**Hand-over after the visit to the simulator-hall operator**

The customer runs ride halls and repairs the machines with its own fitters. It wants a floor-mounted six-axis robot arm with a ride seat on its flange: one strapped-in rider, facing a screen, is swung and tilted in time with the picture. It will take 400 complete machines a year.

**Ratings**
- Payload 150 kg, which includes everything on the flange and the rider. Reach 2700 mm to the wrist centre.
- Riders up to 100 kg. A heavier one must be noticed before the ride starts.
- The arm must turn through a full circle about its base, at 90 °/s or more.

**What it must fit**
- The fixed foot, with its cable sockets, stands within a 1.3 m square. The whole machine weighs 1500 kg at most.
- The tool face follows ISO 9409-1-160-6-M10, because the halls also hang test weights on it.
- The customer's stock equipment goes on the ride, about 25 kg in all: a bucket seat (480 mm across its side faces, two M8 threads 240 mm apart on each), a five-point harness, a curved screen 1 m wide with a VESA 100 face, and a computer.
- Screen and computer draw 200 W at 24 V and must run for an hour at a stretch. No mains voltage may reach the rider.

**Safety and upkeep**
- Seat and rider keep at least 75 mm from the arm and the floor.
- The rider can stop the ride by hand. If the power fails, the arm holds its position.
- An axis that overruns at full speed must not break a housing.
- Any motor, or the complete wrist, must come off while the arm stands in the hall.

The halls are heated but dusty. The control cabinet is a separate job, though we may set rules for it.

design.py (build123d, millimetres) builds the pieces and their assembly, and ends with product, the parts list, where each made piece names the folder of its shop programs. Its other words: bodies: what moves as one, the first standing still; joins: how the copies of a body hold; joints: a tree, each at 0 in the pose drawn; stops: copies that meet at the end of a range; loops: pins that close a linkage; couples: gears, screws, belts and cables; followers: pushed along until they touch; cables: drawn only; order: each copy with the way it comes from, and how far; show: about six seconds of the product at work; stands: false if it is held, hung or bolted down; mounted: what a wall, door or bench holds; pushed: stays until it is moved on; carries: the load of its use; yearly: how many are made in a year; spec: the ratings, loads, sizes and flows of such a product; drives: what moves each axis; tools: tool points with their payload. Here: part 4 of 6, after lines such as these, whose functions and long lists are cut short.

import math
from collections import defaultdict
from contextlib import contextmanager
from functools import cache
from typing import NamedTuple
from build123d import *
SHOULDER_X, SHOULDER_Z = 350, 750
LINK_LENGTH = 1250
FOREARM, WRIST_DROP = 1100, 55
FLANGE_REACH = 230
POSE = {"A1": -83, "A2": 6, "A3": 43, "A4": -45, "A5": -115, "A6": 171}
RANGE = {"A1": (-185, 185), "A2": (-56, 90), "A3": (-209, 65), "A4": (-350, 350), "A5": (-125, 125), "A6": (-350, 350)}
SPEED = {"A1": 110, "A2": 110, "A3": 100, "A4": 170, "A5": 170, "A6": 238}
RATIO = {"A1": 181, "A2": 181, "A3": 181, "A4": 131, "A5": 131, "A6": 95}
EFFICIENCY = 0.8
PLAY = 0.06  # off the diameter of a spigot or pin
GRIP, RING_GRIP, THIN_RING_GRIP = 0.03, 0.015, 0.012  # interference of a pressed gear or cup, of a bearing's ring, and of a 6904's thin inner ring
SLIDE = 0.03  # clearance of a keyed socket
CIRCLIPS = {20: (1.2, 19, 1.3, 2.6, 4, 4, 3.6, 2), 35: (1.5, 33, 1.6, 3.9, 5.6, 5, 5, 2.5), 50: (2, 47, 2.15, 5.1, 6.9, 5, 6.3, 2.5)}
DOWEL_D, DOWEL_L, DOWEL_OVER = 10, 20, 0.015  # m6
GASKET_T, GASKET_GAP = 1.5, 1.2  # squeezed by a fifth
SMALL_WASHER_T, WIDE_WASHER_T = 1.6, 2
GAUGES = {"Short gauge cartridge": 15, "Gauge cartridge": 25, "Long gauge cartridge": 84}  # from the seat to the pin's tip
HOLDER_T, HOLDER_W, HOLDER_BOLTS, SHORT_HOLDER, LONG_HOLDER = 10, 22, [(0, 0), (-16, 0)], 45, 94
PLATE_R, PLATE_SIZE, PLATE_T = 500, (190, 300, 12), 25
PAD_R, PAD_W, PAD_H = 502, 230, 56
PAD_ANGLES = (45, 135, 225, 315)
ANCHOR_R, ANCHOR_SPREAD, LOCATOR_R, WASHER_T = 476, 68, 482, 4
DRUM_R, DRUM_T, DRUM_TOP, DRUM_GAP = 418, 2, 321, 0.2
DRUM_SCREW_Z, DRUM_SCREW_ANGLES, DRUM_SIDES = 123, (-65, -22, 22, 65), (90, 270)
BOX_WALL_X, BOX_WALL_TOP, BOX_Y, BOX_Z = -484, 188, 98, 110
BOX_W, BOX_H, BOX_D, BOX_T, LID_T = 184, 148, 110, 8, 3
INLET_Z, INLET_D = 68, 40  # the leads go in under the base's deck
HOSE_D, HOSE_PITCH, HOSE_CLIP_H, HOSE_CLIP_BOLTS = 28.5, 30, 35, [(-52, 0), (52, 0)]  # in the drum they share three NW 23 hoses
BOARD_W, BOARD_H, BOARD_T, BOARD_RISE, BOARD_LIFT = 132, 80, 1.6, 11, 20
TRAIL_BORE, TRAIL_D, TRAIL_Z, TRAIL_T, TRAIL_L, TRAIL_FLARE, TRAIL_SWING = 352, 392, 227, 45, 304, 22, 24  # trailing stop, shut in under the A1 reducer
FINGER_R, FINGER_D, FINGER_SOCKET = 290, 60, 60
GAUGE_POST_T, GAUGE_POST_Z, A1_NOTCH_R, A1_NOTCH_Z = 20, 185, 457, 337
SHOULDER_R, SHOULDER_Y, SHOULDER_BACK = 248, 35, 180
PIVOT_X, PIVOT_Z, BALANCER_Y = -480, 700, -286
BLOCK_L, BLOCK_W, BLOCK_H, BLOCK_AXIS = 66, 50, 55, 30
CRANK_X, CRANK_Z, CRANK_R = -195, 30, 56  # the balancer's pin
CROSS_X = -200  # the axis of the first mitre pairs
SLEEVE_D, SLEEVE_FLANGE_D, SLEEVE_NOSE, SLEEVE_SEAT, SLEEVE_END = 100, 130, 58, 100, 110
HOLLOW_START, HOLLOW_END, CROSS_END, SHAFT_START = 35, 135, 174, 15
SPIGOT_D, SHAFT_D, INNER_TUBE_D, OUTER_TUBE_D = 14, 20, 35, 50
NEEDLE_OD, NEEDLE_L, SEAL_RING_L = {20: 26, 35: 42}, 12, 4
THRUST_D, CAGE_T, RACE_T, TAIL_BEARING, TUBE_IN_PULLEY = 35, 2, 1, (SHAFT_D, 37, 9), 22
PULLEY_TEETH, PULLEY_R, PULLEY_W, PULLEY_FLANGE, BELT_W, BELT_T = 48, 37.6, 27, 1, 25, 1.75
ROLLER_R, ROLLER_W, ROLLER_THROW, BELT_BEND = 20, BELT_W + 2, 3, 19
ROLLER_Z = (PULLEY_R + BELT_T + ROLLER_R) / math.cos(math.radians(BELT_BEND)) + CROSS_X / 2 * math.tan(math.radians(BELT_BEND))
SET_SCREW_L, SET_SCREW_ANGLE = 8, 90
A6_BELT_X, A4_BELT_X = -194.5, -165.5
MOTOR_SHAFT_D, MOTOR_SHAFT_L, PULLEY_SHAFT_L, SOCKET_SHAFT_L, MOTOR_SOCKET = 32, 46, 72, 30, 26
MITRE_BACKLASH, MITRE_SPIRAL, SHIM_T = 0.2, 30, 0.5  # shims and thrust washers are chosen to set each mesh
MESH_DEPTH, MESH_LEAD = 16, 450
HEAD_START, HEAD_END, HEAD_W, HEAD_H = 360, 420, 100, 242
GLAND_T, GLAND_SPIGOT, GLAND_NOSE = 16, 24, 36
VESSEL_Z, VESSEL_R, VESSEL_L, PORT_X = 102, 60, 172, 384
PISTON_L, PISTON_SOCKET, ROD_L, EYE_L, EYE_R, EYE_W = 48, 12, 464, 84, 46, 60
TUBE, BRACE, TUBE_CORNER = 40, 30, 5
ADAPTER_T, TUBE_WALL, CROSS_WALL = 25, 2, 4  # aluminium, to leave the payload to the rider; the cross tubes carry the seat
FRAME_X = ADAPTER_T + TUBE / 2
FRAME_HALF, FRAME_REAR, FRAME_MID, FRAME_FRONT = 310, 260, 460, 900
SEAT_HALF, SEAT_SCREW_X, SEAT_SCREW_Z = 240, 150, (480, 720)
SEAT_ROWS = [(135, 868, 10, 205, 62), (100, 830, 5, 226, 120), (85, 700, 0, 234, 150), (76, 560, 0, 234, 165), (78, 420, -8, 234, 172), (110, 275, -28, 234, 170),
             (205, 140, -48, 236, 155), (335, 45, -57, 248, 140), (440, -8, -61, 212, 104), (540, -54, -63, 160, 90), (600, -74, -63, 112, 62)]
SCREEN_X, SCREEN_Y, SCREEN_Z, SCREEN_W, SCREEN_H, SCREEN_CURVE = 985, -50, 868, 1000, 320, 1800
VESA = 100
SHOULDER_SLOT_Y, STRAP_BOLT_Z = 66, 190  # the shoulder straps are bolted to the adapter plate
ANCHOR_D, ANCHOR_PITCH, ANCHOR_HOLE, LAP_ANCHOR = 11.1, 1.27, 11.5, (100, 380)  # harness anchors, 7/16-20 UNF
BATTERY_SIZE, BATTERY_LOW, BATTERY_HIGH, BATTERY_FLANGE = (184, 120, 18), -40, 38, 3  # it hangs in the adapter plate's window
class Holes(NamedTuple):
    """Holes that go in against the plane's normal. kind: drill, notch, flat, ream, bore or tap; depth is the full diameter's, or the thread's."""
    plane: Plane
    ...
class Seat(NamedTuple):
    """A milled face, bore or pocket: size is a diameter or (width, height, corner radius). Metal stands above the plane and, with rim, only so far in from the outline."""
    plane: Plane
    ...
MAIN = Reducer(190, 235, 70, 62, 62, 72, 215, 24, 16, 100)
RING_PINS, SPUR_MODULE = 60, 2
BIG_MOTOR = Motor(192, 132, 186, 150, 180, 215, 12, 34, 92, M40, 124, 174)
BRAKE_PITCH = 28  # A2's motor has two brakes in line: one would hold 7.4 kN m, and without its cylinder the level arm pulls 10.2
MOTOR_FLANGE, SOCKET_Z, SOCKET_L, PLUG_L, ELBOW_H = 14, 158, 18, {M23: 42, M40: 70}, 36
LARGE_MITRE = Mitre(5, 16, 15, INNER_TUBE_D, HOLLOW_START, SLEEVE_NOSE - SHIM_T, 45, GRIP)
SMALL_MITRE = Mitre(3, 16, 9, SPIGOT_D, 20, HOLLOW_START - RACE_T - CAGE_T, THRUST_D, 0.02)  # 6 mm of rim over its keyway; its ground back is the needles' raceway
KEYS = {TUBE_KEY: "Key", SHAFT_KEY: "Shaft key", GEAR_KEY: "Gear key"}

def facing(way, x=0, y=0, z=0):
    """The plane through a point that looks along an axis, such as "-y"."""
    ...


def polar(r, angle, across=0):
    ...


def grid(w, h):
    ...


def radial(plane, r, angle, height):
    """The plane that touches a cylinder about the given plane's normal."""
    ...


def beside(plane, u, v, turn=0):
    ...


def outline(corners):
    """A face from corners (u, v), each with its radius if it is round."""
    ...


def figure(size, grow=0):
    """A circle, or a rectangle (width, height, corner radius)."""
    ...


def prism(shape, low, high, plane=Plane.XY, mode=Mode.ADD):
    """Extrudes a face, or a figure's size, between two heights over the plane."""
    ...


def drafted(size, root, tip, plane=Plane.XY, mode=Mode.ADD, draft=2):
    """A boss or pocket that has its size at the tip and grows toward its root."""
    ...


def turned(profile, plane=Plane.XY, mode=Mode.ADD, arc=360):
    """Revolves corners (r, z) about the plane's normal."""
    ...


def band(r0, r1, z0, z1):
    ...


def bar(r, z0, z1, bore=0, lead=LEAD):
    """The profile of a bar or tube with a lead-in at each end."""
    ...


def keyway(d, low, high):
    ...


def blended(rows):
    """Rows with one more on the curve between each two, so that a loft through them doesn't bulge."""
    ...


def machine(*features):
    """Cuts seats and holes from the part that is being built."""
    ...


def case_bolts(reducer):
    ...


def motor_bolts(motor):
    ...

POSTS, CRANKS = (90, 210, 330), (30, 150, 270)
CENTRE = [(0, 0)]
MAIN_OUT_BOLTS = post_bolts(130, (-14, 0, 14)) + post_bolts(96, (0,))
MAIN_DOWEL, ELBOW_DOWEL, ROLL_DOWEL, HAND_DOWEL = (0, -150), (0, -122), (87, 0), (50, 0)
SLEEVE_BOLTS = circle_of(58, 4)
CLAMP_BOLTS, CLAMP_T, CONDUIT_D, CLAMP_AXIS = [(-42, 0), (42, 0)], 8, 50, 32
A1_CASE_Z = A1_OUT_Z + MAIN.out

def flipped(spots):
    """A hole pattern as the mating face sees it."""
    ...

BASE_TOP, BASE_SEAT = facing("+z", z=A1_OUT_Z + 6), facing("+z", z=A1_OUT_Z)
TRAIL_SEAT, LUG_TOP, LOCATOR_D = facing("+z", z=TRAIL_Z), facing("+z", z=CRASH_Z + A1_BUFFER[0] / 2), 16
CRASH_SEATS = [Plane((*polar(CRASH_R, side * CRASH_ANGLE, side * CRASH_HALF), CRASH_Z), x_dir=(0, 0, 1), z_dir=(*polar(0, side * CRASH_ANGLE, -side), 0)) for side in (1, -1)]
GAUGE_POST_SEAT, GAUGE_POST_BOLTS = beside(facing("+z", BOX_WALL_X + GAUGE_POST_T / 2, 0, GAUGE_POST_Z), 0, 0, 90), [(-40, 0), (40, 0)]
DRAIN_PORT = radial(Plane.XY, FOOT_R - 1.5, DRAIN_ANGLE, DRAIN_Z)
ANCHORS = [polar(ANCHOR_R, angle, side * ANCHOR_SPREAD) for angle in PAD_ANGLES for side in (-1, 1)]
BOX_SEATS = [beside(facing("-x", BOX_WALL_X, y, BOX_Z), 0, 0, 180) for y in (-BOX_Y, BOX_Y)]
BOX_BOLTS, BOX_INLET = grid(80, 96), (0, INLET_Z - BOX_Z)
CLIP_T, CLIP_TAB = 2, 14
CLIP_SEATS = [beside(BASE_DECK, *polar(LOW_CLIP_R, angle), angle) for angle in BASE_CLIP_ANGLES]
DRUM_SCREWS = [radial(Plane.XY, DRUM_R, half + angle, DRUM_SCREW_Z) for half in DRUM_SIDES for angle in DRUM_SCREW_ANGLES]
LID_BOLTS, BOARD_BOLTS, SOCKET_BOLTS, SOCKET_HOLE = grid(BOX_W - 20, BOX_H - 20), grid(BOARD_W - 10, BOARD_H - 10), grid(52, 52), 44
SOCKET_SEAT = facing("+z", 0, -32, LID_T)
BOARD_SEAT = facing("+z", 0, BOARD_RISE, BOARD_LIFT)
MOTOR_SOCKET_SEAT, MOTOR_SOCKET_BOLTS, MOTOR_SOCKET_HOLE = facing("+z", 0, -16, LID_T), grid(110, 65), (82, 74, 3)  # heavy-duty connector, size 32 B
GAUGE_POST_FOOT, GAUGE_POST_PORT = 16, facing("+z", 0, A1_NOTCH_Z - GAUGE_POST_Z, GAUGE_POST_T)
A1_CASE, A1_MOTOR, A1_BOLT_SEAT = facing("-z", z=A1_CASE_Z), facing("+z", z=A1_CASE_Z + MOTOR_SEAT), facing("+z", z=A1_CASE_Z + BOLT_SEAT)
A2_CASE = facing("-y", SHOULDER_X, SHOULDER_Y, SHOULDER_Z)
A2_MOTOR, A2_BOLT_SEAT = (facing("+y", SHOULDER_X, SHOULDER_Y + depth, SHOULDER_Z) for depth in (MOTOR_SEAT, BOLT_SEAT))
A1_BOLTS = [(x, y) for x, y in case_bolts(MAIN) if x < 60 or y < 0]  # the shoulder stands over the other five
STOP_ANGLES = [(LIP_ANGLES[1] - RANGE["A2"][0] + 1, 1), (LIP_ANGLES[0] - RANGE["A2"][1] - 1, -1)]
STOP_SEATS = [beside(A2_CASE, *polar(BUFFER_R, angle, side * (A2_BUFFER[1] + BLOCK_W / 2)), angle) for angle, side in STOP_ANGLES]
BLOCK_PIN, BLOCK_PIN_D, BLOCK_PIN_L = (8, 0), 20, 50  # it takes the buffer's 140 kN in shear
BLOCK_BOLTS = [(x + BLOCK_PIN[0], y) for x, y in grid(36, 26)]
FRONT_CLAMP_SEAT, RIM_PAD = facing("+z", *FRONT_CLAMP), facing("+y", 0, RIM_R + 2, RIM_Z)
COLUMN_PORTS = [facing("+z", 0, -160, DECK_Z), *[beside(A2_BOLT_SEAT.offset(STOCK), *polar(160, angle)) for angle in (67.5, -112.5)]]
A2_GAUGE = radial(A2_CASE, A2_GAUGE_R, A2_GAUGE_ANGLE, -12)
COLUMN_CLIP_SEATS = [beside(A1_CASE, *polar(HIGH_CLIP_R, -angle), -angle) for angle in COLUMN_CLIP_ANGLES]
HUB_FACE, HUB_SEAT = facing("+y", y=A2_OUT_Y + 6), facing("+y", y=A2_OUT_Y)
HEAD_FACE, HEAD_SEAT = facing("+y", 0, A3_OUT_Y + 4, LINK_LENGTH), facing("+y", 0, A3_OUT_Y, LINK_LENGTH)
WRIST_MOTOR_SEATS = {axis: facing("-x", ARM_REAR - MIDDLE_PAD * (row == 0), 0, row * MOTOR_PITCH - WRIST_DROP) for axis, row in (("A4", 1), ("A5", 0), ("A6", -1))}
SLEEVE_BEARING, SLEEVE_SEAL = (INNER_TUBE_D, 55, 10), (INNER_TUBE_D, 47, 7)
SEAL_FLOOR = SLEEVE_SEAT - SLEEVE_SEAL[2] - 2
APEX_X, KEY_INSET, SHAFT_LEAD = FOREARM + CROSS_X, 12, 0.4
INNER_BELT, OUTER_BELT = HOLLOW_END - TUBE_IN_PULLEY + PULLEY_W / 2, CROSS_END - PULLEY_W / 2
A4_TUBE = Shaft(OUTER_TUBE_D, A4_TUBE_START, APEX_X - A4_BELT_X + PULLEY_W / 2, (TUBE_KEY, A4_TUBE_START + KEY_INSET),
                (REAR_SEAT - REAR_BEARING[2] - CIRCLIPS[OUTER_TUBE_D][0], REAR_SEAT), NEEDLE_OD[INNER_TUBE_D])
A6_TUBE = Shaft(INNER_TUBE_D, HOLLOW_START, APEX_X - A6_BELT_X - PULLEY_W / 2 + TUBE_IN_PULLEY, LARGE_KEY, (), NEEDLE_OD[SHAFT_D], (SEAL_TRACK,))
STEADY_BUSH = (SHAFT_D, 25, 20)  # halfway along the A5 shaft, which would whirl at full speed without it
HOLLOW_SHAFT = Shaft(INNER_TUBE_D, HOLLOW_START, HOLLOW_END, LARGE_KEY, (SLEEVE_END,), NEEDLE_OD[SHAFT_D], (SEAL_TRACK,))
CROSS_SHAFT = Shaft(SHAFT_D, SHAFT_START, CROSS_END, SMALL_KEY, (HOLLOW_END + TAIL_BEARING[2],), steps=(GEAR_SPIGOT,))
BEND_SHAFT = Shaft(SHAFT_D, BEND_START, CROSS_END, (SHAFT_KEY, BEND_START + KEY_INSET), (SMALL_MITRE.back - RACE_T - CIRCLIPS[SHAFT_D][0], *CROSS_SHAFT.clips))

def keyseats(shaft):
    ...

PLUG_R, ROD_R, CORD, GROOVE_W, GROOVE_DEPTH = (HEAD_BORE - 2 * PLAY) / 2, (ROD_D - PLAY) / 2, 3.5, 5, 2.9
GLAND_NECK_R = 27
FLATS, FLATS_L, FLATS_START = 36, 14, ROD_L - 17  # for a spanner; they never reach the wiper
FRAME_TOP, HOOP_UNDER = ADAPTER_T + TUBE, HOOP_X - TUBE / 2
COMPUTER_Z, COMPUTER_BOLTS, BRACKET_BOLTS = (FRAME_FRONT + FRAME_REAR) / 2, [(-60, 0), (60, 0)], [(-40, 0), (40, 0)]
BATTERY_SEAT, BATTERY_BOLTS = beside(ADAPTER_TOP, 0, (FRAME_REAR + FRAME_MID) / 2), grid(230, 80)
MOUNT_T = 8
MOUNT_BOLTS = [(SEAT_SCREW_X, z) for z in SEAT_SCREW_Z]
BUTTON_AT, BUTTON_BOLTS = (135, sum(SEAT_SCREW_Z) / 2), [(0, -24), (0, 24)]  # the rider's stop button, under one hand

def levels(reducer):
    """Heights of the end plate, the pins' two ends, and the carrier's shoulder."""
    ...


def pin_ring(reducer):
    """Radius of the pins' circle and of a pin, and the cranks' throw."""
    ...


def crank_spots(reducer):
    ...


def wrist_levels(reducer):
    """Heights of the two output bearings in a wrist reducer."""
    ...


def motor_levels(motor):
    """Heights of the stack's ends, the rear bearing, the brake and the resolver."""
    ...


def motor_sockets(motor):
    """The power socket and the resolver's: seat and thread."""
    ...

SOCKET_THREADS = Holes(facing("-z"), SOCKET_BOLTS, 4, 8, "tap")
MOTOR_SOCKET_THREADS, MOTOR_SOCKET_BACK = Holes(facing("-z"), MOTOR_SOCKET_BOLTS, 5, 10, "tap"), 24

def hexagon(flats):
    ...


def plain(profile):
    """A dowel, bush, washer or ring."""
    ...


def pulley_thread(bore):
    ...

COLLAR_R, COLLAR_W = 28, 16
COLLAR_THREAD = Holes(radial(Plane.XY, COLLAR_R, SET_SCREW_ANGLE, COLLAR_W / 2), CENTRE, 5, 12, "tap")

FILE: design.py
def make_set_collar():
    with BuildPart() as collar:
        turned(bar(COLLAR_R, 0, COLLAR_W, (INNER_TUBE_D + SLIDE) / 2))
        machine(COLLAR_THREAD)
    return collar.part


def make_set_screw():  # ISO 4026 M5 x 8
    with BuildPart() as screw:
        turned(bar(2.5, -SET_SCREW_L, 0, lead=0.6))
        prism(hexagon(2.5), -3, 0, mode=Mode.SUBTRACT)
    return screw.part


class Pulley(NamedTuple):
    """One pulley of each pair has flanges; the slack belt slides on over the other. The hub stops on a circlip."""
    bore: float
    flanged: bool
    hub: float
    grams: float
    fit: float = SLIDE


def hub_length(shaft, middle):
    return middle - PULLEY_W / 2 - shaft.clips[-1] - CIRCLIPS[shaft.d][0]


OUTER_HUB, INNER_HUB = hub_length(CROSS_SHAFT, OUTER_BELT), hub_length(HOLLOW_SHAFT, INNER_BELT)
PULLEYS = {"Pulley 20": Pulley(SHAFT_D, True, OUTER_HUB, 890), "Bend pulley 20": Pulley(SHAFT_D, False, OUTER_HUB, 820),
           "Pulley 35": Pulley(INNER_TUBE_D, True, INNER_HUB, 760, -RING_GRIP), "Bend pulley 35": Pulley(INNER_TUBE_D, False, INNER_HUB, 700, -RING_GRIP),
           "Plain pulley 35": Pulley(INNER_TUBE_D, False, 0, 695), "Pulley 50": Pulley(OUTER_TUBE_D, False, hub_length(A4_TUBE, APEX_X - A4_BELT_X), 485),
           "Motor pulley": Pulley(MOTOR_SHAFT_D, True, 0, 775)}
TAIL_SEAT = TUBE_IN_PULLEY - PULLEY_W / 2


def pulley(name):
    """5MGT, centred on its belt, hub downward. Those on the inner tubes have a nose for the tail bearing."""
    bore, flanged, hub, _, play = PULLEYS[name]
    with BuildPart() as wheel:
        half, nose = PULLEY_W / 2, TAIL_SEAT + TAIL_BEARING[2]
        with BuildSketch():
            Circle(PULLEY_R)
            with PolarLocations(PULLEY_R - 0.6, PULLEY_TEETH):
                Circle(1.55, mode=Mode.SUBTRACT)
        extrude(amount=half, both=True)
        if flanged:
            for z in (-half - PULLEY_FLANGE, half):
                prism(2 * PULLEY_R + 7, z, z + PULLEY_FLANGE)
        if hub:
            prism(bore + 12, -half - hub, -half)
        if bore == INNER_TUBE_D:
            prism(TAIL_BEARING[1] + 13, half, nose)
            machine(Seat(Plane.XY.offset(nose), *TAIL_BEARING[1:], lead=0.5))
        prism(bore + play, -PULLEY_W, nose, mode=Mode.SUBTRACT)
        keyway(bore, -PULLEY_W, nose)
        machine(pulley_thread(bore))
    return wheel.part


def toothed_belt(centres):  # without its teeth
    with BuildPart() as belt:
        with BuildSketch():
            SlotCenterToCenter(centres, 2 * (PULLEY_R + BELT_T))
            SlotCenterToCenter(centres, 2 * PULLEY_R, mode=Mode.SUBTRACT)
        extrude(amount=BELT_W / 2, both=True)
    return belt.part


def belt_run(out):
    """Round both wrist pulleys and under the roller, so far outside the pulleys' teeth."""
    r, roller, half = PULLEY_R + out, ROLLER_R + BELT_T - out, -CROSS_X / 2
    leaves, meets = Vector(half, 0) + polar(r, 90 + BELT_BEND), Vector(0, ROLLER_Z) + polar(roller, BELT_BEND - 90)
    with BuildSketch() as run:
        with BuildLine():
            Line((-half, -r), (half, -r))
            ThreePointArc((-meets.X, meets.Y), (0, ROLLER_Z - roller), meets)
            for side in (1, -1):
                ThreePointArc((side * half, -r), (side * (half + r), 0), (side * leaves.X, leaves.Y))
                Line((side * leaves.X, leaves.Y), (side * meets.X, meets.Y))
        make_face()
    return run.face()


def make_wrist_belt():  # without its teeth
    with BuildPart() as belt:
        prism(belt_run(BELT_T), -BELT_W / 2, BELT_W / 2)
        prism(belt_run(0), -BELT_W / 2, BELT_W / 2, mode=Mode.SUBTRACT)
    return belt.part


# Both tensioners stand on one screw; each is turned by its hexagon before that is tightened. Heights are from the belt's middle
ECCENTRIC_R, ECCENTRIC_TOP, ECCENTRIC_SUNK = 13, ROLLER_W / 2 + 0.5, 10
ECCENTRIC_FOOT = ECCENTRIC_TOP - OUTER_BELT + INNER_BELT


def make_tensioner_eccentric():  # its balls are drawn in one with it as a ring
    with BuildPart() as eccentric:
        prism(hexagon(30), ECCENTRIC_FOOT, -ECCENTRIC_TOP)
        prism(2 * ECCENTRIC_R, -ECCENTRIC_TOP, ECCENTRIC_TOP)
        prism(2 * ECCENTRIC_R + 6, -3, 3)
        top = beside(Plane.XY.offset(ECCENTRIC_TOP), ROLLER_THROW, 0)
        machine(Holes(top, CENTRE, 14, ECCENTRIC_SUNK, "flat"), Holes(top, CENTRE, 8.4, ECCENTRIC_TOP - ECCENTRIC_FOOT))
    return eccentric.part


def make_tensioner_roller():
    with BuildPart() as roller:
        turned(bar(ROLLER_R, -ROLLER_W / 2, ROLLER_W / 2, ECCENTRIC_R + 0.3, 0.5))
        prism(2 * ECCENTRIC_R + 6 + PLAY, -3 - PLAY, 3 + PLAY, mode=Mode.SUBTRACT)
    return roller.part


def buffer(d, height, stud, length):
    return plain([(0, -length), (stud / 2, -length), (stud / 2, 0), (d / 2, 0), (d / 2, 3), (d / 2 - 2, height, 4), (0, height)])


NIPPLE_L = 32


def make_hose_nipple():
    with BuildPart() as nipple:
        turned([(0, -11), (8, -11), (8, 2), (5, 2), (5, NIPPLE_L - 8), (5.8, NIPPLE_L - 8), (4.8, NIPPLE_L), (0, NIPPLE_L)])
        prism(hexagon(19), 2, 9)
        prism(7, -11, NIPPLE_L, mode=Mode.SUBTRACT)
    return nipple.part


def make_oil_plug():  # DIN 906 M16 x 1.5
    with BuildPart() as plug:
        turned(bar(8, -9, 1))
        prism(hexagon(8), -4, 1, mode=Mode.SUBTRACT)
    return plug.part


def gauge_cartridge(name):  # its sprung pin is drawn in one with it
    tip = GAUGES[name]
    with BuildPart() as cartridge:
        turned([(0, -tip), (1.5, 1.5 - tip), (1.5, 4 - tip), (3, 4 - tip), (3, -7), (4, -7), (4, 0), (6, 0), (6, 8), (8, 8), (8, 20, 2), (0, 20)])
        prism(hexagon(14), 0, 6)
    return cartridge.part


def make_accumulator():
    with BuildPart() as vessel:
        turned([(4, -12), (9, -12), (9, 0), (16, 0), (16, 20), (VESSEL_R, 20, 42), (VESSEL_R, VESSEL_L, 42), (14, VESSEL_L), (14, VESSEL_L + 14), (0, VESSEL_L + 14),
                (0, VESSEL_L - 6), (VESSEL_R - 6, VESSEL_L - 6, 36), (VESSEL_R - 6, 26, 36), (4, 26)])
        turned(band(10, 18, 0, 14))
    return vessel.part


def make_charging_coupling():
    with BuildPart() as coupling:
        turned([(0, -12), (8, -12), (8, 12), (10, 12), (10, 30, 2), (0, 30)])
        prism(hexagon(22), 0, 8)
    return coupling.part


def make_pressure_gauge():
    return plain([(0, -12), (6, -12), (6, 0), (9, 0), (9, 10), (25, 10, 3), (25, 34), (22, 34), (22, 32), (0, 32)])


def make_relief_valve():
    with BuildPart() as valve:
        turned([(0, -10), (8, -10), (8, 0), (10, 0), (10, 28, 2), (0, 28)])
        prism(hexagon(22), 0, 10)
        prism(4, -11, 11, facing("+x", z=18), Mode.SUBTRACT)
    return valve.part


SWITCH_L = 48


def make_pressure_switch():
    with BuildPart() as switch:
        turned([(0, -12), (6, -12), (6, 0), (11, 0), (11, 34, 2), (7, 34), (7, SWITCH_L), (0, SWITCH_L)])
        prism(hexagon(24), 0, 12)
    return switch.part


GAITER_FOLDS, GAITER_COLLAR, GAITER_R, CUFF_R, CUFF_L = 20, 10, 30, 22.5, 12


def make_rod_gaiter():  # its collar is clamped to the gland's neck and its cuff to the rod; its folds open to 400 mm, and are drawn at one length
    start, end = GAITER_COLLAR + 4, GAITER_L - CUFF_L
    folds = [(21.5 + 10 * (k % 2), start + (end - start) * k / (2 * GAITER_FOLDS)) for k in range(2 * GAITER_FOLDS + 1)]
    outside, inside = [(min(r + 3, 32), z) for r, z in folds], [(min(r, 29), z) for r, z in folds]
    return plain([(GLAND_NECK_R - 0.3, 0), (GAITER_R, 0), (GAITER_R, start - 1), *outside, (CUFF_R, end + 1), (CUFF_R, GAITER_L), (ROD_R - 0.3, GAITER_L),
                  (ROD_R - 0.3, end + 1), *inside[::-1], (GLAND_NECK_R - 0.3, start - 3)])


def ear_clamp(r):
    with BuildPart() as clamp:
        turned(band(r - 0.3, r + 0.3, 0, 7))
        prism((4, 9, 1), 0, 7, beside(Plane.XY, r + 1.8, 0))
    return clamp.part


def grommet(bore):
    r = INLET_D / 2 + 0.3
    return plain([(bore / 2, -BOX_T), (r, -BOX_T), (r, 0), (r + 2, 0), (r + 2, 3), (bore / 2, 3)])


def make_hose_clip():  # its two halves are drawn in one
    with BuildPart() as clip:
        prism((2 * HOSE_CLIP_BOLTS[1][0] + 14, 20, 3), 0, HOSE_CLIP_H)
        with BuildSketch(facing("-y", z=HOSE_CLIP_H / 2)):
            with GridLocations(HOSE_PITCH, 0, 3, 1):
                Circle(HOSE_D / 2)
        extrude(amount=10, both=True, mode=Mode.SUBTRACT)
        machine(Holes(Plane.XY.offset(HOSE_CLIP_H), HOSE_CLIP_BOLTS, 6.6, HOSE_CLIP_H))
    return clip.part


def p_clip(d):  # DIN 3016, about its screw
    with BuildPart() as clip:
        with BuildSketch(Plane.XZ):
            add(outline(band(-8, d / 2 + CLIP_TAB, 0, CLIP_T)))
            with Locations((d / 2 + CLIP_TAB, d / 2 + CLIP_T + 0.5)):
                Circle(d / 2 + CLIP_T)
                Circle(d / 2, mode=Mode.SUBTRACT)
        extrude(amount=10, both=True)
        prism(6.4, 0, CLIP_T, mode=Mode.SUBTRACT)
    return clip.part


RING_TERMINAL_HOLE = 4.3  # hole in the ring
RING_TERMINAL_B = 9.5  # ring's outer diameter
RING_TERMINAL_T = 1  # ring thickness
RING_TERMINAL_F = 8.3  # from the stud's axis to the sleeve
RING_TERMINAL_H = 13.5  # sleeve length
RING_TERMINAL_BARREL = 5.6  # barrel's outer diameter; its bore is BARREL - 2 T
RING_TERMINAL_BARRELL = 6.2  # barrel length
RING_TERMINAL_SLEEVE = 6.7  # sleeve diameter before crimping


def make_ring_terminal_terminal():
    with BuildPart() as terminal:
        with BuildSketch():
            Circle(RING_TERMINAL_B / 2)
            with Locations((RING_TERMINAL_F / 2 - 0.1, 0)):
                Rectangle(RING_TERMINAL_F - 0.2, 0.85 * RING_TERMINAL_BARREL)  # the neck, which runs into the barrel
            Circle(RING_TERMINAL_HOLE / 2, mode=Mode.SUBTRACT)
        extrude(amount=RING_TERMINAL_T)
        with BuildSketch(Plane.YZ.offset(RING_TERMINAL_F - 0.8)):
            with Locations((0, RING_TERMINAL_BARREL / 2)):
                Circle(RING_TERMINAL_BARREL / 2)
                Circle(RING_TERMINAL_BARREL / 2 - RING_TERMINAL_T, mode=Mode.SUBTRACT)
        extrude(amount=RING_TERMINAL_BARRELL)
    return terminal.part


def make_ring_terminal_sleeve():
    with BuildPart() as sleeve:
        with BuildSketch(Plane.YZ.offset(RING_TERMINAL_F)):
            with Locations((0, RING_TERMINAL_BARREL / 2)):
                Circle(RING_TERMINAL_SLEEVE / 2)
                Circle(RING_TERMINAL_BARREL / 2 + 0.03, mode=Mode.SUBTRACT)
        extrude(amount=RING_TERMINAL_H)
        fillet(sleeve.edges().filter_by(GeomType.CIRCLE).group_by(Axis.X)[-1].sort_by(SortBy.RADIUS)[-1], 0.2)
    return sleeve.part


TERMINAL_MOUTH = (RING_TERMINAL_F + RING_TERMINAL_H, 0, RING_TERMINAL_BARREL / 2)


def make_conduit_clamp():
    with BuildPart() as clamp:
        with BuildSketch(Plane.XZ):
            with Locations((0, CLAMP_T / 2)):
                Rectangle(104, CLAMP_T)
            with Locations((0, 18)):
                Rectangle(56, 30)
            with Locations((0, CLAMP_AXIS)):
                Circle(CLAMP_AXIS - 1)
                Circle(CONDUIT_D / 2 + 1, mode=Mode.SUBTRACT)
        extrude(amount=12, both=True)
        machine(Holes(Plane.XY.offset(CLAMP_T), CLAMP_BOLTS, 9, CLAMP_T))
    return clamp.part


# ================================================================ bought: the ride's seat, harness, monitor and computer
SEAT_SIDES = [facing("+y", y=SEAT_HALF), facing("-y", y=-SEAT_HALF)]
SEAT_THREADS = [Holes(side, spots, 8, 18, "tap") for side, spots in zip(SEAT_SIDES, (flipped(MOUNT_BOLTS), MOUNT_BOLTS))]
SHOULDER_SLOT_X, CROTCH_SLOT_Z, LAP_Z, STRAP_W, STRAP_T = 380, 660, SEAT_SCREW_Z[0], 64, 3


def seat_section(x, z, lean, half, bolster):
    plane = Plane((x, 0, z), x_dir=(0, 1, 0), z_dir=(-math.sin(math.radians(lean)), 0, -math.cos(math.radians(lean))))
    side = [(0.6 * half, 3), (0.93 * half, 0.3 * bolster), (half, 0.8 * bolster), (half - 16, bolster), (half - 42, 0.5 * bolster + 30), (0.5 * half, 54)]
    shell = [*[(-u, v) for u, v in side[3::-1]], (0, 0), *side[:4]]
    padding = [*side[3:], (0, 52), *[(-u, v) for u, v in side[:2:-1]]]
    return plane * Face(Wire([Edge.make_spline([Vector(*point) for point in points], parameters=list(range(len(points)))) for points in (shell, padding)]))


def make_bucket_seat():
    with BuildPart() as seat:
        loft([seat_section(*row) for row in blended(SEAT_ROWS)])
        with BuildPart() as cushion:
            prism(outline([(130, 690, 20), (205, 690, 40), (235, 875, 50), (130, 875, 30)]), -180, 180, Plane.XZ)
            fillet([edge for face in cushion.faces().filter_by(Plane.XZ) for edge in face.edges()], 18)
        for holes in SEAT_THREADS:
            for spot in holes.spots:
                drafted(44, -28, 0, beside(holes.plane, *spot), draft=10)
        for side in (1, -1):
            prism((56, STRAP_W + 30, 14), -60, 200, beside(Plane.XY, SHOULDER_SLOT_X + 28, side * SHOULDER_SLOT_Y), Mode.SUBTRACT)
        prism((STRAP_W + 26, 40, 12), 40, 160, facing("+x", z=CROTCH_SLOT_Z + 20), Mode.SUBTRACT)
        machine(*SEAT_THREADS)
    return seat.part


def strap(path, plane, middle):
    """Webbing to the left of a path of corners."""
    with BuildSketch() as sketch:
        with BuildLine():
            FilletPolyline(path, radius=24)
            offset(amount=STRAP_T, side=Side.LEFT)
        make_face()
    prism(sketch.face(), middle - STRAP_W / 2, middle + STRAP_W / 2, plane)


def make_seat_harness():  # lap and shoulder straps end in bolted steel plates; the crotch strap wraps the front cross tube
    with BuildPart() as harness:
        top, foot = 320, ADAPTER_T + STRAP_T
        for side in (1, -1):
            strap([(top, LAP_Z + 20), (SHOULDER_SLOT_X, 260), (SHOULDER_SLOT_X, -24), (foot, STRAP_BOLT_Z - 60), (foot, STRAP_BOLT_Z + 22)], Plane.XZ, -side * SHOULDER_SLOT_Y)
            prism(ANCHOR_HOLE, 0, foot + 1, facing("+x", 0, side * SHOULDER_SLOT_Y, STRAP_BOLT_Z), Mode.SUBTRACT)
        for grow, mode in ((STRAP_T, Mode.ADD), (0, Mode.SUBTRACT)):
            prism(figure((TUBE, TUBE, TUBE_CORNER), grow), -STRAP_W / 2, STRAP_W / 2, facing("+y", FRAME_X, 0, FRAME_FRONT), mode)
        strap([(FRAME_TOP, FRAME_FRONT), (FRAME_TOP, CROTCH_SLOT_Z), (270, CROTCH_SLOT_Z), (top, LAP_Z)], Plane.XZ, 0)
        anchor = Vector(LAP_ANCHOR[0], 0, LAP_ANCHOR[1])
        rise = Vector(top, 0, LAP_Z) - anchor
        left = [(-22, SEAT_HALF + MOUNT_T), (rise.length - 36, SEAT_HALF + MOUNT_T), (rise.length + 4, 110)]
        strap(left + flipped(left[::-1]), Plane(anchor, x_dir=rise, z_dir=rise.cross(Vector(0, 1, 0))), 0)
        prism(ANCHOR_HOLE, -260, 260, facing("+y", *anchor), Mode.SUBTRACT)
        turned(bar(36, top - 8, top + 20, lead=4), facing("+x", z=LAP_Z))
    return harness.part


SCREEN_THREADS, RIDGE_ARC = Holes(Plane.XY, grid(VESA, VESA), 4, 12, "tap"), 21


def make_monitor():
    with BuildPart() as monitor:
        for depth, rear, width, height in ((52, 26, SCREEN_W, SCREEN_H), (40, 5, SCREEN_W - 130, SCREEN_H - 90)):
            arc = math.degrees(width / SCREEN_CURVE)
            centre = Plane((0, 0, -SCREEN_CURVE), x_dir=(0, 0, 1), z_dir=(1, 0, 0))
            turned([(SCREEN_CURVE - depth, -height / 2, 3), (SCREEN_CURVE - rear, -height / 2, 16), (SCREEN_CURVE - rear, height / 2, 16), (SCREEN_CURVE - depth, height / 2, 3)],
                   beside(centre, 0, 0, -arc / 2), arc=arc)
        for z in range(-78, 79, 12):
            turned(band(SCREEN_CURVE - 7, SCREEN_CURVE, z - 2, z + 2), beside(centre, 0, 0, -20), Mode.SUBTRACT, 40)
        # the sockets' cover stands out along the lower edge
        ridge = [(SCREEN_CURVE - 40, 6 - SCREEN_H / 2), (SCREEN_CURVE + 6, 14 - SCREEN_H / 2, 14), (SCREEN_CURVE + 6, 66 - SCREEN_H / 2, 10), (SCREEN_CURVE - 40, 80 - SCREEN_H / 2)]
        turned(ridge, beside(centre, 0, 0, -RIDGE_ARC / 2), arc=RIDGE_ARC)
        prism((130, 130, 14), -20, 0)
        machine(SCREEN_THREADS)
    return monitor.part


COMPUTER_THREADS = Holes(Plane.XY, COMPUTER_BOLTS, 8, 14, "tap")


def make_computer():
    with BuildPart() as computer:
        prism((200, 340, 10), -135, 0, beside(Plane.XY, 0, 145))
        fillet(computer.faces().sort_by(Axis.Z)[0].edges(), 6)
        with Locations((0, -25, -70)):
            with GridLocations(12, 0, 12, 1):
                Box(5, 4, 80, mode=Mode.SUBTRACT)
        machine(COMPUTER_THREADS)
    return computer.part


BUTTON_THREADS = Holes(facing("-z"), BUTTON_BOLTS, 6, 12, "tap")


def make_stop_button():
    with BuildPart() as button:
        prism((72, 72, 8), 0, 52)
        turned([(0, 0), (15, 0), (15, 8), (10, 8), (10, 18), (20, 18), (20, 30, 6), (0, 30)], facing("+x", 36, 0, 28))
        machine(BUTTON_THREADS)
    return button.part


def make_battery():
    with BuildPart() as battery:
        prism(BATTERY_SIZE, BATTERY_LOW, BATTERY_HIGH)
        prism((250, 104, 8), 0, BATTERY_FLANGE)
        for x, size in ((-50, (22, 16, 2)), (0, 16), (60, 16)):  # switch, charging socket and outlet
            prism(size, BATTERY_LOW - 4, BATTERY_LOW, beside(Plane.XY, x, 30))
        machine(Holes(Plane.XY.offset(BATTERY_FLANGE), BATTERY_BOLTS, 6.6, BATTERY_FLANGE))
    return battery.part


# ================================================================ where everything goes, in the order of assembly
BASE = Pos(0, 0, PLATE_T)
COLUMN = BASE * Rot(0, 0, POSE["A1"])
LINK = COLUMN * Pos(SHOULDER_X, 0, SHOULDER_Z) * Rot(0, POSE["A2"], 0)
ARM = LINK * Pos(0, 0, LINK_LENGTH) * Rot(0, POSE["A3"], 0)
FORK = ARM * Pos(FOREARM, 0, -WRIST_DROP) * Rot(POSE["A4"], 0, 0)
SWING = FORK * Rot(0, POSE["A5"], 0)
TOOL = SWING * Pos(FLANGE_REACH, 0, 0) * Rot(POSE["A6"], 0, 0)
FLIP, UP, DOWN = Rot(180, 0, 0), (0, 0, 1), (0, 0, -1)
PLACES, BODIES, JOINS, JOINTS, COUPLES, DRIVES, ORDER, PLUGS = defaultdict(list), defaultdict(list), [], [], [], [], [[]], {}


def up(z):
    return Pos(0, 0, z)


def spin(angle):
    return Rot(0, 0, angle)


def on(frame, plane):
    return frame * plane.location


def point(place, *local):
    return [round(v, 4) for v in (place * Pos(*local or (0, 0, 0))).position]


def heading(place, way=UP):
    return [round(v, 7) for v in (place * Pos(*way)).position - place.position]


def copy(piece, body, place):
    PLACES[piece].append(place)
    BODIES[body].append(f"{piece}-{len(PLACES[piece])}")
    return BODIES[body][-1]


def put(names, place, travel=0, way=UP, **how):
    """One step: the copies come along the place's axis, or along a path of moves."""
    if isinstance(travel, list):
        how["path"] = [heading(place, move) for move in travel]
    elif travel:
        how.update({"from": heading(place, way), "travel": travel})
    ORDER[-1].append({"put": names, **how})
    return names


def fit(piece, body, place, travel=0, way=UP, join=None, to=(), **how):
    name = put([copy(piece, body, place)], place, travel, way, **how)[0]
    JOINS.extend([name, other, join] for other in to)
    return name


@contextmanager
def group(name, place, travel, way=UP, **how):
    """What is built on the bench, and then goes in as one."""
    ORDER.append([])
    yield
    steps = ORDER.pop()
    ORDER[-1].append({"group": name, "steps": steps})
    put(["@" + name], place, travel, way, **how)


def several(piece, body, place, spots, travel):
    return put([copy(piece, body, place * Pos(*spot)) for spot in spots], place, travel)


def screws(d, length, body, place, spots, deep=0):
    return several(f"Screw M{d}x{length}", body, place, spots, length + 5 + deep)


def dowel(body, place, spot, into):
    return fit("Dowel", body, place * Pos(*spot, -DOWEL_L / 2), 40, join="press", to=[into])


def gasket(piece, body, place):
    """Lays a gasket on a face, and gives the place of its cover."""
    fit(piece, body, place * up((GASKET_GAP - GASKET_T) / 2), 40)
    return place * up(GASKET_GAP)


def earth(body, place, travel):
    put([copy(piece, body, place) for piece in ("Earth terminal", "Earth terminal sleeve")], place, travel)
    screws(4, 8, body, place * up(RING_TERMINAL_T), CENTRE, travel)


def hinge(name, parent, child, place, **more):
    JOINTS.append({"name": name, "type": "hinge", "on": parent, "moves": child, "at": point(place), "axis": heading(place), **more})


def axis(name, parent, child, place):
    hinge(name, parent, child, place, range=[end - POSE[name] for end in RANGE[name]])


def couple(follower, driver, between, **more):
    COUPLES.append({"follows": follower, "drive": driver, "between": between, **more})


def rings(piece, outer_body, inner_body, place):
    return [copy(piece + " outer ring", outer_body, place), copy(piece + " inner ring", inner_body, place)]


def main_reducer(name, size, reducer, case_body, case_place, carrier_body, carrier_place, sense):
    """A two-stage reducer: the pinion turns three cranks, whose discs step the case on by one pin a turn."""
    crank_angle, cranks = RING_PINS * sense * POSE[name], {}
    plate, _, high, shoulder = levels(reducer)
    parts = [copy(f"{size} reducer case", case_body, case_place), copy(f"{size} reducer carrier", carrier_body, carrier_place),
             copy(f"{size} reducer pinion", f"{name} rotor", case_place), copy(f"{size} reducer seal", case_body, case_place * up(shoulder + 17) * FLIP)]
    hinge(f"{name} rotor", case_body, f"{name} rotor", case_place * up(-reducer.back))
    for z in (plate + 4, high):
        parts += rings(f"{size} bearing", case_body, carrier_body, case_place * up(z))
    for k, (angle, spot) in enumerate(zip(CRANKS, crank_spots(reducer)), 1):
        body, at = f"{name} crank {k}", carrier_place * Pos(*spot)
        mesh = angle + 180 + 120 * SPUR_MODULE / reducer.crank_r - (sense * POSE[name] - angle) / 3
        cranks[body], spur = copy(f"{size} reducer crank", body, at * spin(crank_angle)), copy(f"{size} reducer spur gear", body, at * spin(mesh))
        parts += [cranks[body], spur]
        hinge(body, carrier_body, body, at)
    for side, which in ((1, "rear"), (-1, "front")):
        disc, throw = f"{name} {which} disc", Pos(*polar(side * pin_ring(reducer)[2], crank_angle))
        parts.append(copy(f"{size} reducer {which} disc", disc, carrier_place * throw))
        hinge(disc, body, disc, at * throw)
        couple(disc, name, [parts[-1], parts[0]], ratio=-sense * RING_PINS, unit=True)
    for body, crank in cranks.items():
        couple(body, disc, [crank, parts[-1]], ratio=-1, unit=True)
    couple(f"{name} rotor", body, [parts[2], spur], ratio=-RATIO[name] / RING_PINS, unit=True)
    return parts


def wrist_reducer(name, reducer, case_body, case_place, out_body, out_place, in_body, in_place, sense):
    parts = [copy(f"{name} reducer case", case_body, case_place), copy(f"{name} reducer output", out_body, out_place), copy(f"{name} reducer input", in_body, in_place),
             copy(f"{name} reducer seal", case_body, case_place * up(reducer.collar) * FLIP)]
    for z in wrist_levels(reducer):
        parts += rings(f"{name} bearing", case_body, out_body, case_place * up(z))
    couple(in_body, name, [parts[2], parts[0] if name == "A5" else parts[1]], ratio=sense * RATIO[name], unit=True)
    return parts


def servo(name, motor, body, place, rotor_body, rotor_place):
    """The copies of one motor: its case, its rotor, and what they hold."""
    size = "Main" if motor is BIG_MOTOR else "Wrist"
    twin = name == "A2"  # behind its first brake lie the second and then the resolver
    parts = [copy("A2 motor case" if twin else f"{size} motor case", body, place), copy(f"{name if name in ('A2', 'A5') else size} motor rotor", rotor_body, rotor_place)]
    parts += [copy(f"{size} motor {part}", body, place) for part in ("stator", "brake")]
    parts += [copy(f"{size} motor {part}", body, place * up(BRAKE_PITCH * twin)) for part in ["brake"] * twin + ["resolver"]]
    for z in (4, motor_levels(motor)[2]):
        parts += rings(f"{size} motor bearing", body, rotor_body, place * up(z))
    torques = {key: round(torque * RATIO[name] * EFFICIENCY, -1) for key, torque in (("rated", motor.rated), ("peak", motor.peak))}
    coupled = {"with": f"A{int(name[1]) - 1}"} if name in ("A5", "A6") else {}
    DRIVES.append({"joint": name, "by": [parts[2], parts[1]], **torques, "speed": SPEED[name], "brake": True, **coupled})
    return parts


def bolt_motor(name, motor, body, place, length=30):
    seat = place * up(MOTOR_FLANGE)
    if motor.slide:
        several("Washer", body, seat, motor_bolts(motor), 190)
        seat *= up(SMALL_WASHER_T)
    screws(motor.bolt_d, length, body, seat, motor_bolts(motor), 170)
    PLUGS[name] = [(on(place, socket) * up(SOCKET_L - 12), PLUG_L[size]) for socket, size in motor_sockets(motor)]
    for piece, (at, _) in zip(("Power plug", "Resolver plug") if motor is BIG_MOTOR else ("Angled power plug", "Angled resolver plug"), PLUGS[name]):
        fit(piece, body, at, 20)


def main_motor(name, body, place, turn, pinion, length=30, travel=200):
    rotor = put(servo(name, BIG_MOTOR, body, place * spin(turn), f"{name} rotor", place), place, travel)[1]
    JOINS.append([rotor, pinion, "press"])  # the pinion is keyed and pressed onto the shaft first, and comes and goes with the motor
    bolt_motor(name, BIG_MOTOR, body, place * spin(turn), length)


def key(shaft, k, body, place, into, travel=30):
    size = shaft.keys[k][0]
    return fit(KEYS[size], body, on(place, keyseats(shaft)[k].plane) * up(-size.sunk), travel, join="press", to=[into])


def clip(shaft, k, body, place, onto, way=UP):
    """A circlip, spread with pliers and slid on from one end."""
    z = shaft.clips[k]
    fit(f"Circlip {shaft.d}", body, place * up(z), (shaft.end - z if way == UP else z - shaft.start) + 5, way, "snap", [onto])


def keyed_pulley(piece, body, place, travel=40, inner_body=None):
    """Gives the pulley and, where a shaft runs in its nose, the inner ring of that bearing."""
    ring = None
    with group(body + " pulley", place, travel):
        name = fit(piece, body, place)
        fit("Set screw", body, on(place, radial(Plane.XY, PULLEYS[piece].bore / 2 + SET_SCREW_L, SET_SCREW_ANGLE, 0)), 35)
        if inner_body:
            outer, ring = put(rings("Tail bearing", body, inner_body, place * up(TAIL_SEAT)), place, 20)
            JOINS.append([outer, name, "press"])
    return name, ring


def inner_bearings(sizes, body, place, tube):
    """A needle cup in a tube's front and a seal in its tail; the A4 tube has a second cup before its seal."""
    size, (front, _), (tail, _) = "Large" if sizes is A4_TUBE else "Small", *sizes.seats
    fit(f"{size} needle bearing", body, place * up(front), 20, DOWN, "press", [tube])
    if sizes is A4_TUBE:
        fit(f"{size} needle bearing", body, place * up(tail), 20, UP, "press", [tube])
        tail += NEEDLE_L
    fit(f"{size} seal ring", body, place * up(tail), 10, UP, "press", [tube])


def gear_cartridge(apex, body, travel, hollow, inner=None, pulleys="", lead=0, housing="Gear sleeve"):
    """A sealed sleeve with a hollow gear shaft in ball bearings, and a second shaft inside it. Each shaft is (piece, sizes, body, place).
    Bearings and sleeve go on from the gear's end, 75 mm at most; a fitting cone takes each seal over the keyseat.
    The cartridges with pulleys have the left-hand gears; the second of a pair is screwed into mesh along the teeth's lead."""
    piece, sizes, turning, place = hollow
    large, small = ("Left large mitre gear", "Left small mitre gear") if pulleys else ("Large mitre gear", "Small mitre gear")
    parts = {}
    screwed = {"lead": lead, "at": point(apex)} if lead else {}
    with group(turning + " cartridge", apex, [(0, 0, MESH_DEPTH), (0, 0, travel)] if lead else travel, **screwed):
        tube = parts["hollow"] = fit(piece, turning, place)
        if sizes is A6_TUBE:  # the bush is bonded with retaining compound
            collar = place * up(SLEEVE_END + SHIM_T)
            fit("Steady bush", turning, place * up((sizes.start + sizes.end - STEADY_BUSH[2]) / 2), sizes.end / 2 + 20, join="glue", to=[tube])
            fit("Set collar", turning, collar, SLEEVE_END, DOWN)
            fit("Set screw", turning, on(collar, COLLAR_THREAD.plane) * up(sizes.d / 2 + SET_SCREW_L - COLLAR_R), 35)
            fit("Gear shim", turning, place * up(SLEEVE_END), SLEEVE_END, DOWN)
        else:
            clip(sizes, 0, turning, place, tube)
            key(sizes, 1, turning, place, tube)
        if inner:
            inner_bearings(sizes, turning, place, tube)
        bearings = [put(rings("Sleeve bearing", body, turning, apex * up(SLEEVE_SEAT)), apex, 80, DOWN)]
        with group(turning + " sleeve", apex, 80, DOWN):
            sleeve = parts["sleeve"] = fit(housing, body, apex)
            fit("Sleeve seal", body, apex * up(SEAL_FLOOR + SLEEVE_SEAL[2]) * FLIP, 30, DOWN, "press", [sleeve])
        bearings.append(put(rings("Sleeve bearing", body, turning, apex * up(SLEEVE_NOSE)), apex, 40, DOWN))
        JOINS.extend(pair for outer, inside in bearings for pair in ([outer, sleeve, "press"], [inside, tube, "press"]))
        fit("Gear shim", turning, place * up(LARGE_MITRE.back), 40, DOWN)
        key(sizes, 0, turning, place, tube, [(0, 0, 5), (-30, 0, 0)])
        parts["large gear"] = fit(large, turning, place, 40, DOWN, "press", [tube])
        if inner:
            piece, sizes, spinning, at = inner
            fit("Thrust washer", turning, place * up(HOLLOW_START - RACE_T), 20, DOWN)
            with group(spinning, apex, sizes.end, DOWN):
                shaft = parts["shaft"] = fit(piece, spinning, at)
                key(sizes, 0, spinning, at, shaft)
                if sizes is BEND_SHAFT:
                    clip(sizes, 0, spinning, at, shaft)
                    fit("Thrust washer", spinning, at * up(SMALL_MITRE.back - RACE_T), sizes.end)
                else:
                    parts["small gear"] = fit(small, spinning, at, 30, DOWN, "press", [shaft])
                fit("Thrust needle cage", spinning, at * up(SMALL_MITRE.back), sizes.end)
        if pulleys:
            parts["inner pulley"], ring = keyed_pulley(f"{pulleys} {INNER_TUBE_D}", turning, place * up(INNER_BELT), 70, spinning)
            JOINS.extend([[parts["inner pulley"], tube, "press"], [ring, shaft, "press"]])
            clip(sizes, -1, spinning, at, shaft)
            key(sizes, 1, spinning, at, shaft, 70)
            parts["outer pulley"], _ = keyed_pulley(f"{pulleys} {SHAFT_D}", spinning, at * up(OUTER_BELT))
    screws(6, 20, body, apex * up(SLEEVE_END), SLEEVE_BOLTS, 70)
    return parts


def belt(piece, body, place):  # laid slack round the flanged pulley, and slid onto the plain one
    return fit(piece, body, place, in_place="wound")


def tensioner(name, place, shaft, wheel, band):
    body = f"{name} roller"
    roller = put([copy("Tensioner eccentric", "fork", place), copy("Tensioner roller", body, place)], place, 70)[1]
    hinge(body, "fork", body, place)
    couple(body, shaft, [roller, wheel], belt=band, crossed=True)

def oil_plugs(body, frame, *planes):
    for plane in planes:
        fit("Oil plug", body, on(frame, plane), 60)


def gauge(holder, cartridge, body, place):
    fit(holder, body, place, 30)
    screws(6, 20, body, place * up(HOLDER_T), HOLDER_BOLTS)
    fit(cartridge, body, place * Pos(LONG_HOLDER if holder.startswith("Long") else SHORT_HOLDER, 0, HOLDER_T), 30)


def hose_clips(body, frame, seats, travel):
    for seat in seats:
        fit("Hose clip", body, on(frame, seat), travel)
        screws(6, 45, body, on(frame, seat) * up(HOSE_CLIP_H), HOSE_CLIP_BOLTS, travel)


def conduit_clamp(body, place, travel=30):
    fit("Conduit clamp", body, place, travel)
    screws(8, 20, body, place * up(CLAMP_T), CLAMP_BOLTS)


def build_base():
    plates = put([copy("Floor plate", "base", spin(angle) * Pos(PLATE_R, 0)) for angle in PAD_ANGLES], BASE)
    for plate, angle in zip(plates[::2], PAD_ANGLES[::2]):
        fit("Locating pin", "base", Pos(*polar(LOCATOR_R, angle), 1), 50, join="press", to=[plate])
    with group("base", BASE, 40):
        base = fit("Base", "base", BASE)
        fit("Hose nipple", "base", on(BASE, DRAIN_PORT.offset(-21)) * FLIP, 40)
        oil_plugs("base", BASE, DRAIN_PORT)
    several("Foot washer", "base", BASE * up(PAD_H - 4), ANCHORS, 60)
    several("Foot bolt", "base", BASE * up(PAD_H - 4 + WASHER_T), ANCHORS, 130)
    for seat in CRASH_SEATS:
        fit("A1 buffer", "base", on(BASE, seat), 30)
    fit("Trailing stop", "trailing stop", on(BASE, TRAIL_SEAT), 60)
    hinge("trailing stop", "base", "trailing stop", on(BASE, TRAIL_SEAT), range=[-TRAIL_SWING, TRAIL_SWING])
    case, carrier = on(COLUMN, A1_CASE), on(BASE, A1_CASE)
    axis("A1", "base", "column", BASE * up(A1_CASE_Z))
    dowel("base", on(BASE, BASE_SEAT), flipped([MAIN_DOWEL])[0], base)
    with group("A1 reducer", BASE, 60):
        reducer = put(main_reducer("A1", "Main", MAIN, "column", case, "base", carrier, -1), BASE)
        fit("Hose nipple", "base", carrier * up(MAIN.out), 30)
    screws(20, 160, "base", carrier * up(levels(MAIN)[0]) * FLIP, flipped(MAIN_OUT_BOLTS))
    hose_clips("base", BASE, CLIP_SEATS, 300)
    for seat, kind in zip(BOX_SEATS, ("Power", "Signal")):
        at = on(BASE, seat)
        box = fit("Connector box", "base", at, 60)
        screws(8, 20, "base", at * up(BOX_T), BOX_BOLTS, BOX_D)
        fit(f"{kind} grommet", "base", at * Pos(*BOX_INLET, BOX_T + 2), BOX_D + 10, join="press", to=[box])
        if kind == "Power":
            earth("base", on(at, BOARD_SEAT) * Pos(*BOARD_BOLTS[0]), BOX_D)
        else:
            fit("Resolver board", "base", on(at, BOARD_SEAT), BOX_D)
            screws(4, 10, "base", on(at, BOARD_SEAT) * up(BOARD_T), BOARD_BOLTS, BOX_D)
        lid = gasket("Box gasket", "base", at * up(BOX_D))
        with group(f"{kind} lid", at, 40):
            piece, opening, threads, length = ("Power lid", MOTOR_SOCKET_SEAT, MOTOR_SOCKET_THREADS, 12) if kind == "Power" else ("Box lid", SOCKET_SEAT, SOCKET_THREADS, 10)
            fit(piece, "base", lid)
            fit(f"{kind} socket", "base", on(lid, opening), 40)
            screws(threads.d, length, "base", on(lid * up(-LID_T), opening) * FLIP, threads.spots, 20)
        screws(5, 12, "base", lid * up(LID_T), LID_BOLTS)
    with group("column", BASE, 200):
        fit("Column", "column", COLUMN)
        fit("Stop finger", "column", case * Pos(-FINGER_R, 0), 100)
        hose_clips("column", COLUMN, COLUMN_CLIP_SEATS, 80)
    screws(16, 130, "column", on(COLUMN, A1_BOLT_SEAT), A1_BOLTS)
    main_motor("A1", "column", on(COLUMN, A1_MOTOR), -90, reducer[2], travel=[(0, 0, 52), (-30, 0, 0), (0, 0, 600)])
    for side in DRUM_SIDES:
        fit("Drum half", "base", BASE * spin(side), 520, (1, 0, 0))
    for plane in DRUM_SCREWS:
        screws(6, 12, "base", on(BASE, plane.offset(DRUM_T)), CENTRE, 110)
    post = on(BASE, beside(facing("-x", BOX_WALL_X + GAUGE_POST_T, 0, GAUGE_POST_Z), 0, 0, 180))
    fit("Gauge post", "base", post, 40)
    screws(8, 30, "base", on(BASE, GAUGE_POST_SEAT) * up(GAUGE_POST_FOOT), GAUGE_POST_BOLTS)
    fit("Gauge cartridge", "base", on(post, GAUGE_POST_PORT), 30)


def build_shoulder():
    case, carrier = on(COLUMN, A2_CASE), on(LINK, facing("-y", y=SHOULDER_Y))
    axis("A2", "column", "link arm", carrier * FLIP)
    for seat, (_, side) in zip(STOP_SEATS, STOP_ANGLES):
        block = on(COLUMN, seat)
        fit("Stop pin", "column", block * Pos(*BLOCK_PIN, -BLOCK_PIN_L / 2), 40, join="press", to=["Column-1"])
        fit("Stop block", "column", block, 80)
        screws(12, 80, "column", block * up(BLOCK_H), BLOCK_BOLTS)
        fit("A2 buffer", "column", on(block, radial(Plane.XY, BLOCK_W / 2, -90 * side, BLOCK_AXIS)), 30)
    with group("link arm", case, 200):
        link = fit("Link arm", "link arm", LINK)
        dowel("link arm", on(LINK, HUB_SEAT), flipped([MAIN_DOWEL])[0], link)
        dowel("link arm", on(LINK, HEAD_SEAT), flipped([ELBOW_DOWEL])[0], link)
        with group("A2 reducer", carrier, 120, DOWN):
            reducer = put(main_reducer("A2", "Main", MAIN, "column", case, "link arm", carrier, 1), carrier)
            oil_plugs("link arm", carrier, Plane.XY.offset(MAIN.out))
        screws(20, 160, "link arm", carrier * up(levels(MAIN)[0]) * FLIP, flipped(MAIN_OUT_BOLTS))
    screws(16, 130, "column", on(COLUMN, A2_BOLT_SEAT), case_bolts(MAIN), 70)
    conduit_clamp("column", on(COLUMN, FRONT_CLAMP_SEAT), [(0, 0, 2), (0, -200, 0)])
    main_motor("A2", "column", on(COLUMN, A2_MOTOR), 90, reducer[2])
    oil_plugs("column", COLUMN, *COLUMN_PORTS)
    gauge("Long gauge holder", "Short gauge cartridge", "column", on(COLUMN, A2_GAUGE))


def balancer_reach(a2):
    """From the cylinder's pivot to the pin on the link arm."""
    x, z = polar(CRANK_X, -a2, CRANK_Z)
    return Vector(SHOULDER_X + x - PIVOT_X, 0, SHOULDER_Z + z - PIVOT_Z)


SPAN = balancer_reach(POSE["A2"])
CYLINDER = COLUMN * Pos(PIVOT_X, BALANCER_Y, PIVOT_Z) * Rot(0, -math.degrees(math.atan2(SPAN.Z, SPAN.X)), 0)
EYE, ROD_START = CYLINDER * Pos(SPAN.length, 0, 0), SPAN.length - EYE_L - ROD_L
GAITER_START = HEAD_END + GLAND_NOSE - GAITER_COLLAR
GAITER_L = ROD_START + FLATS_START - 1 - GAITER_START
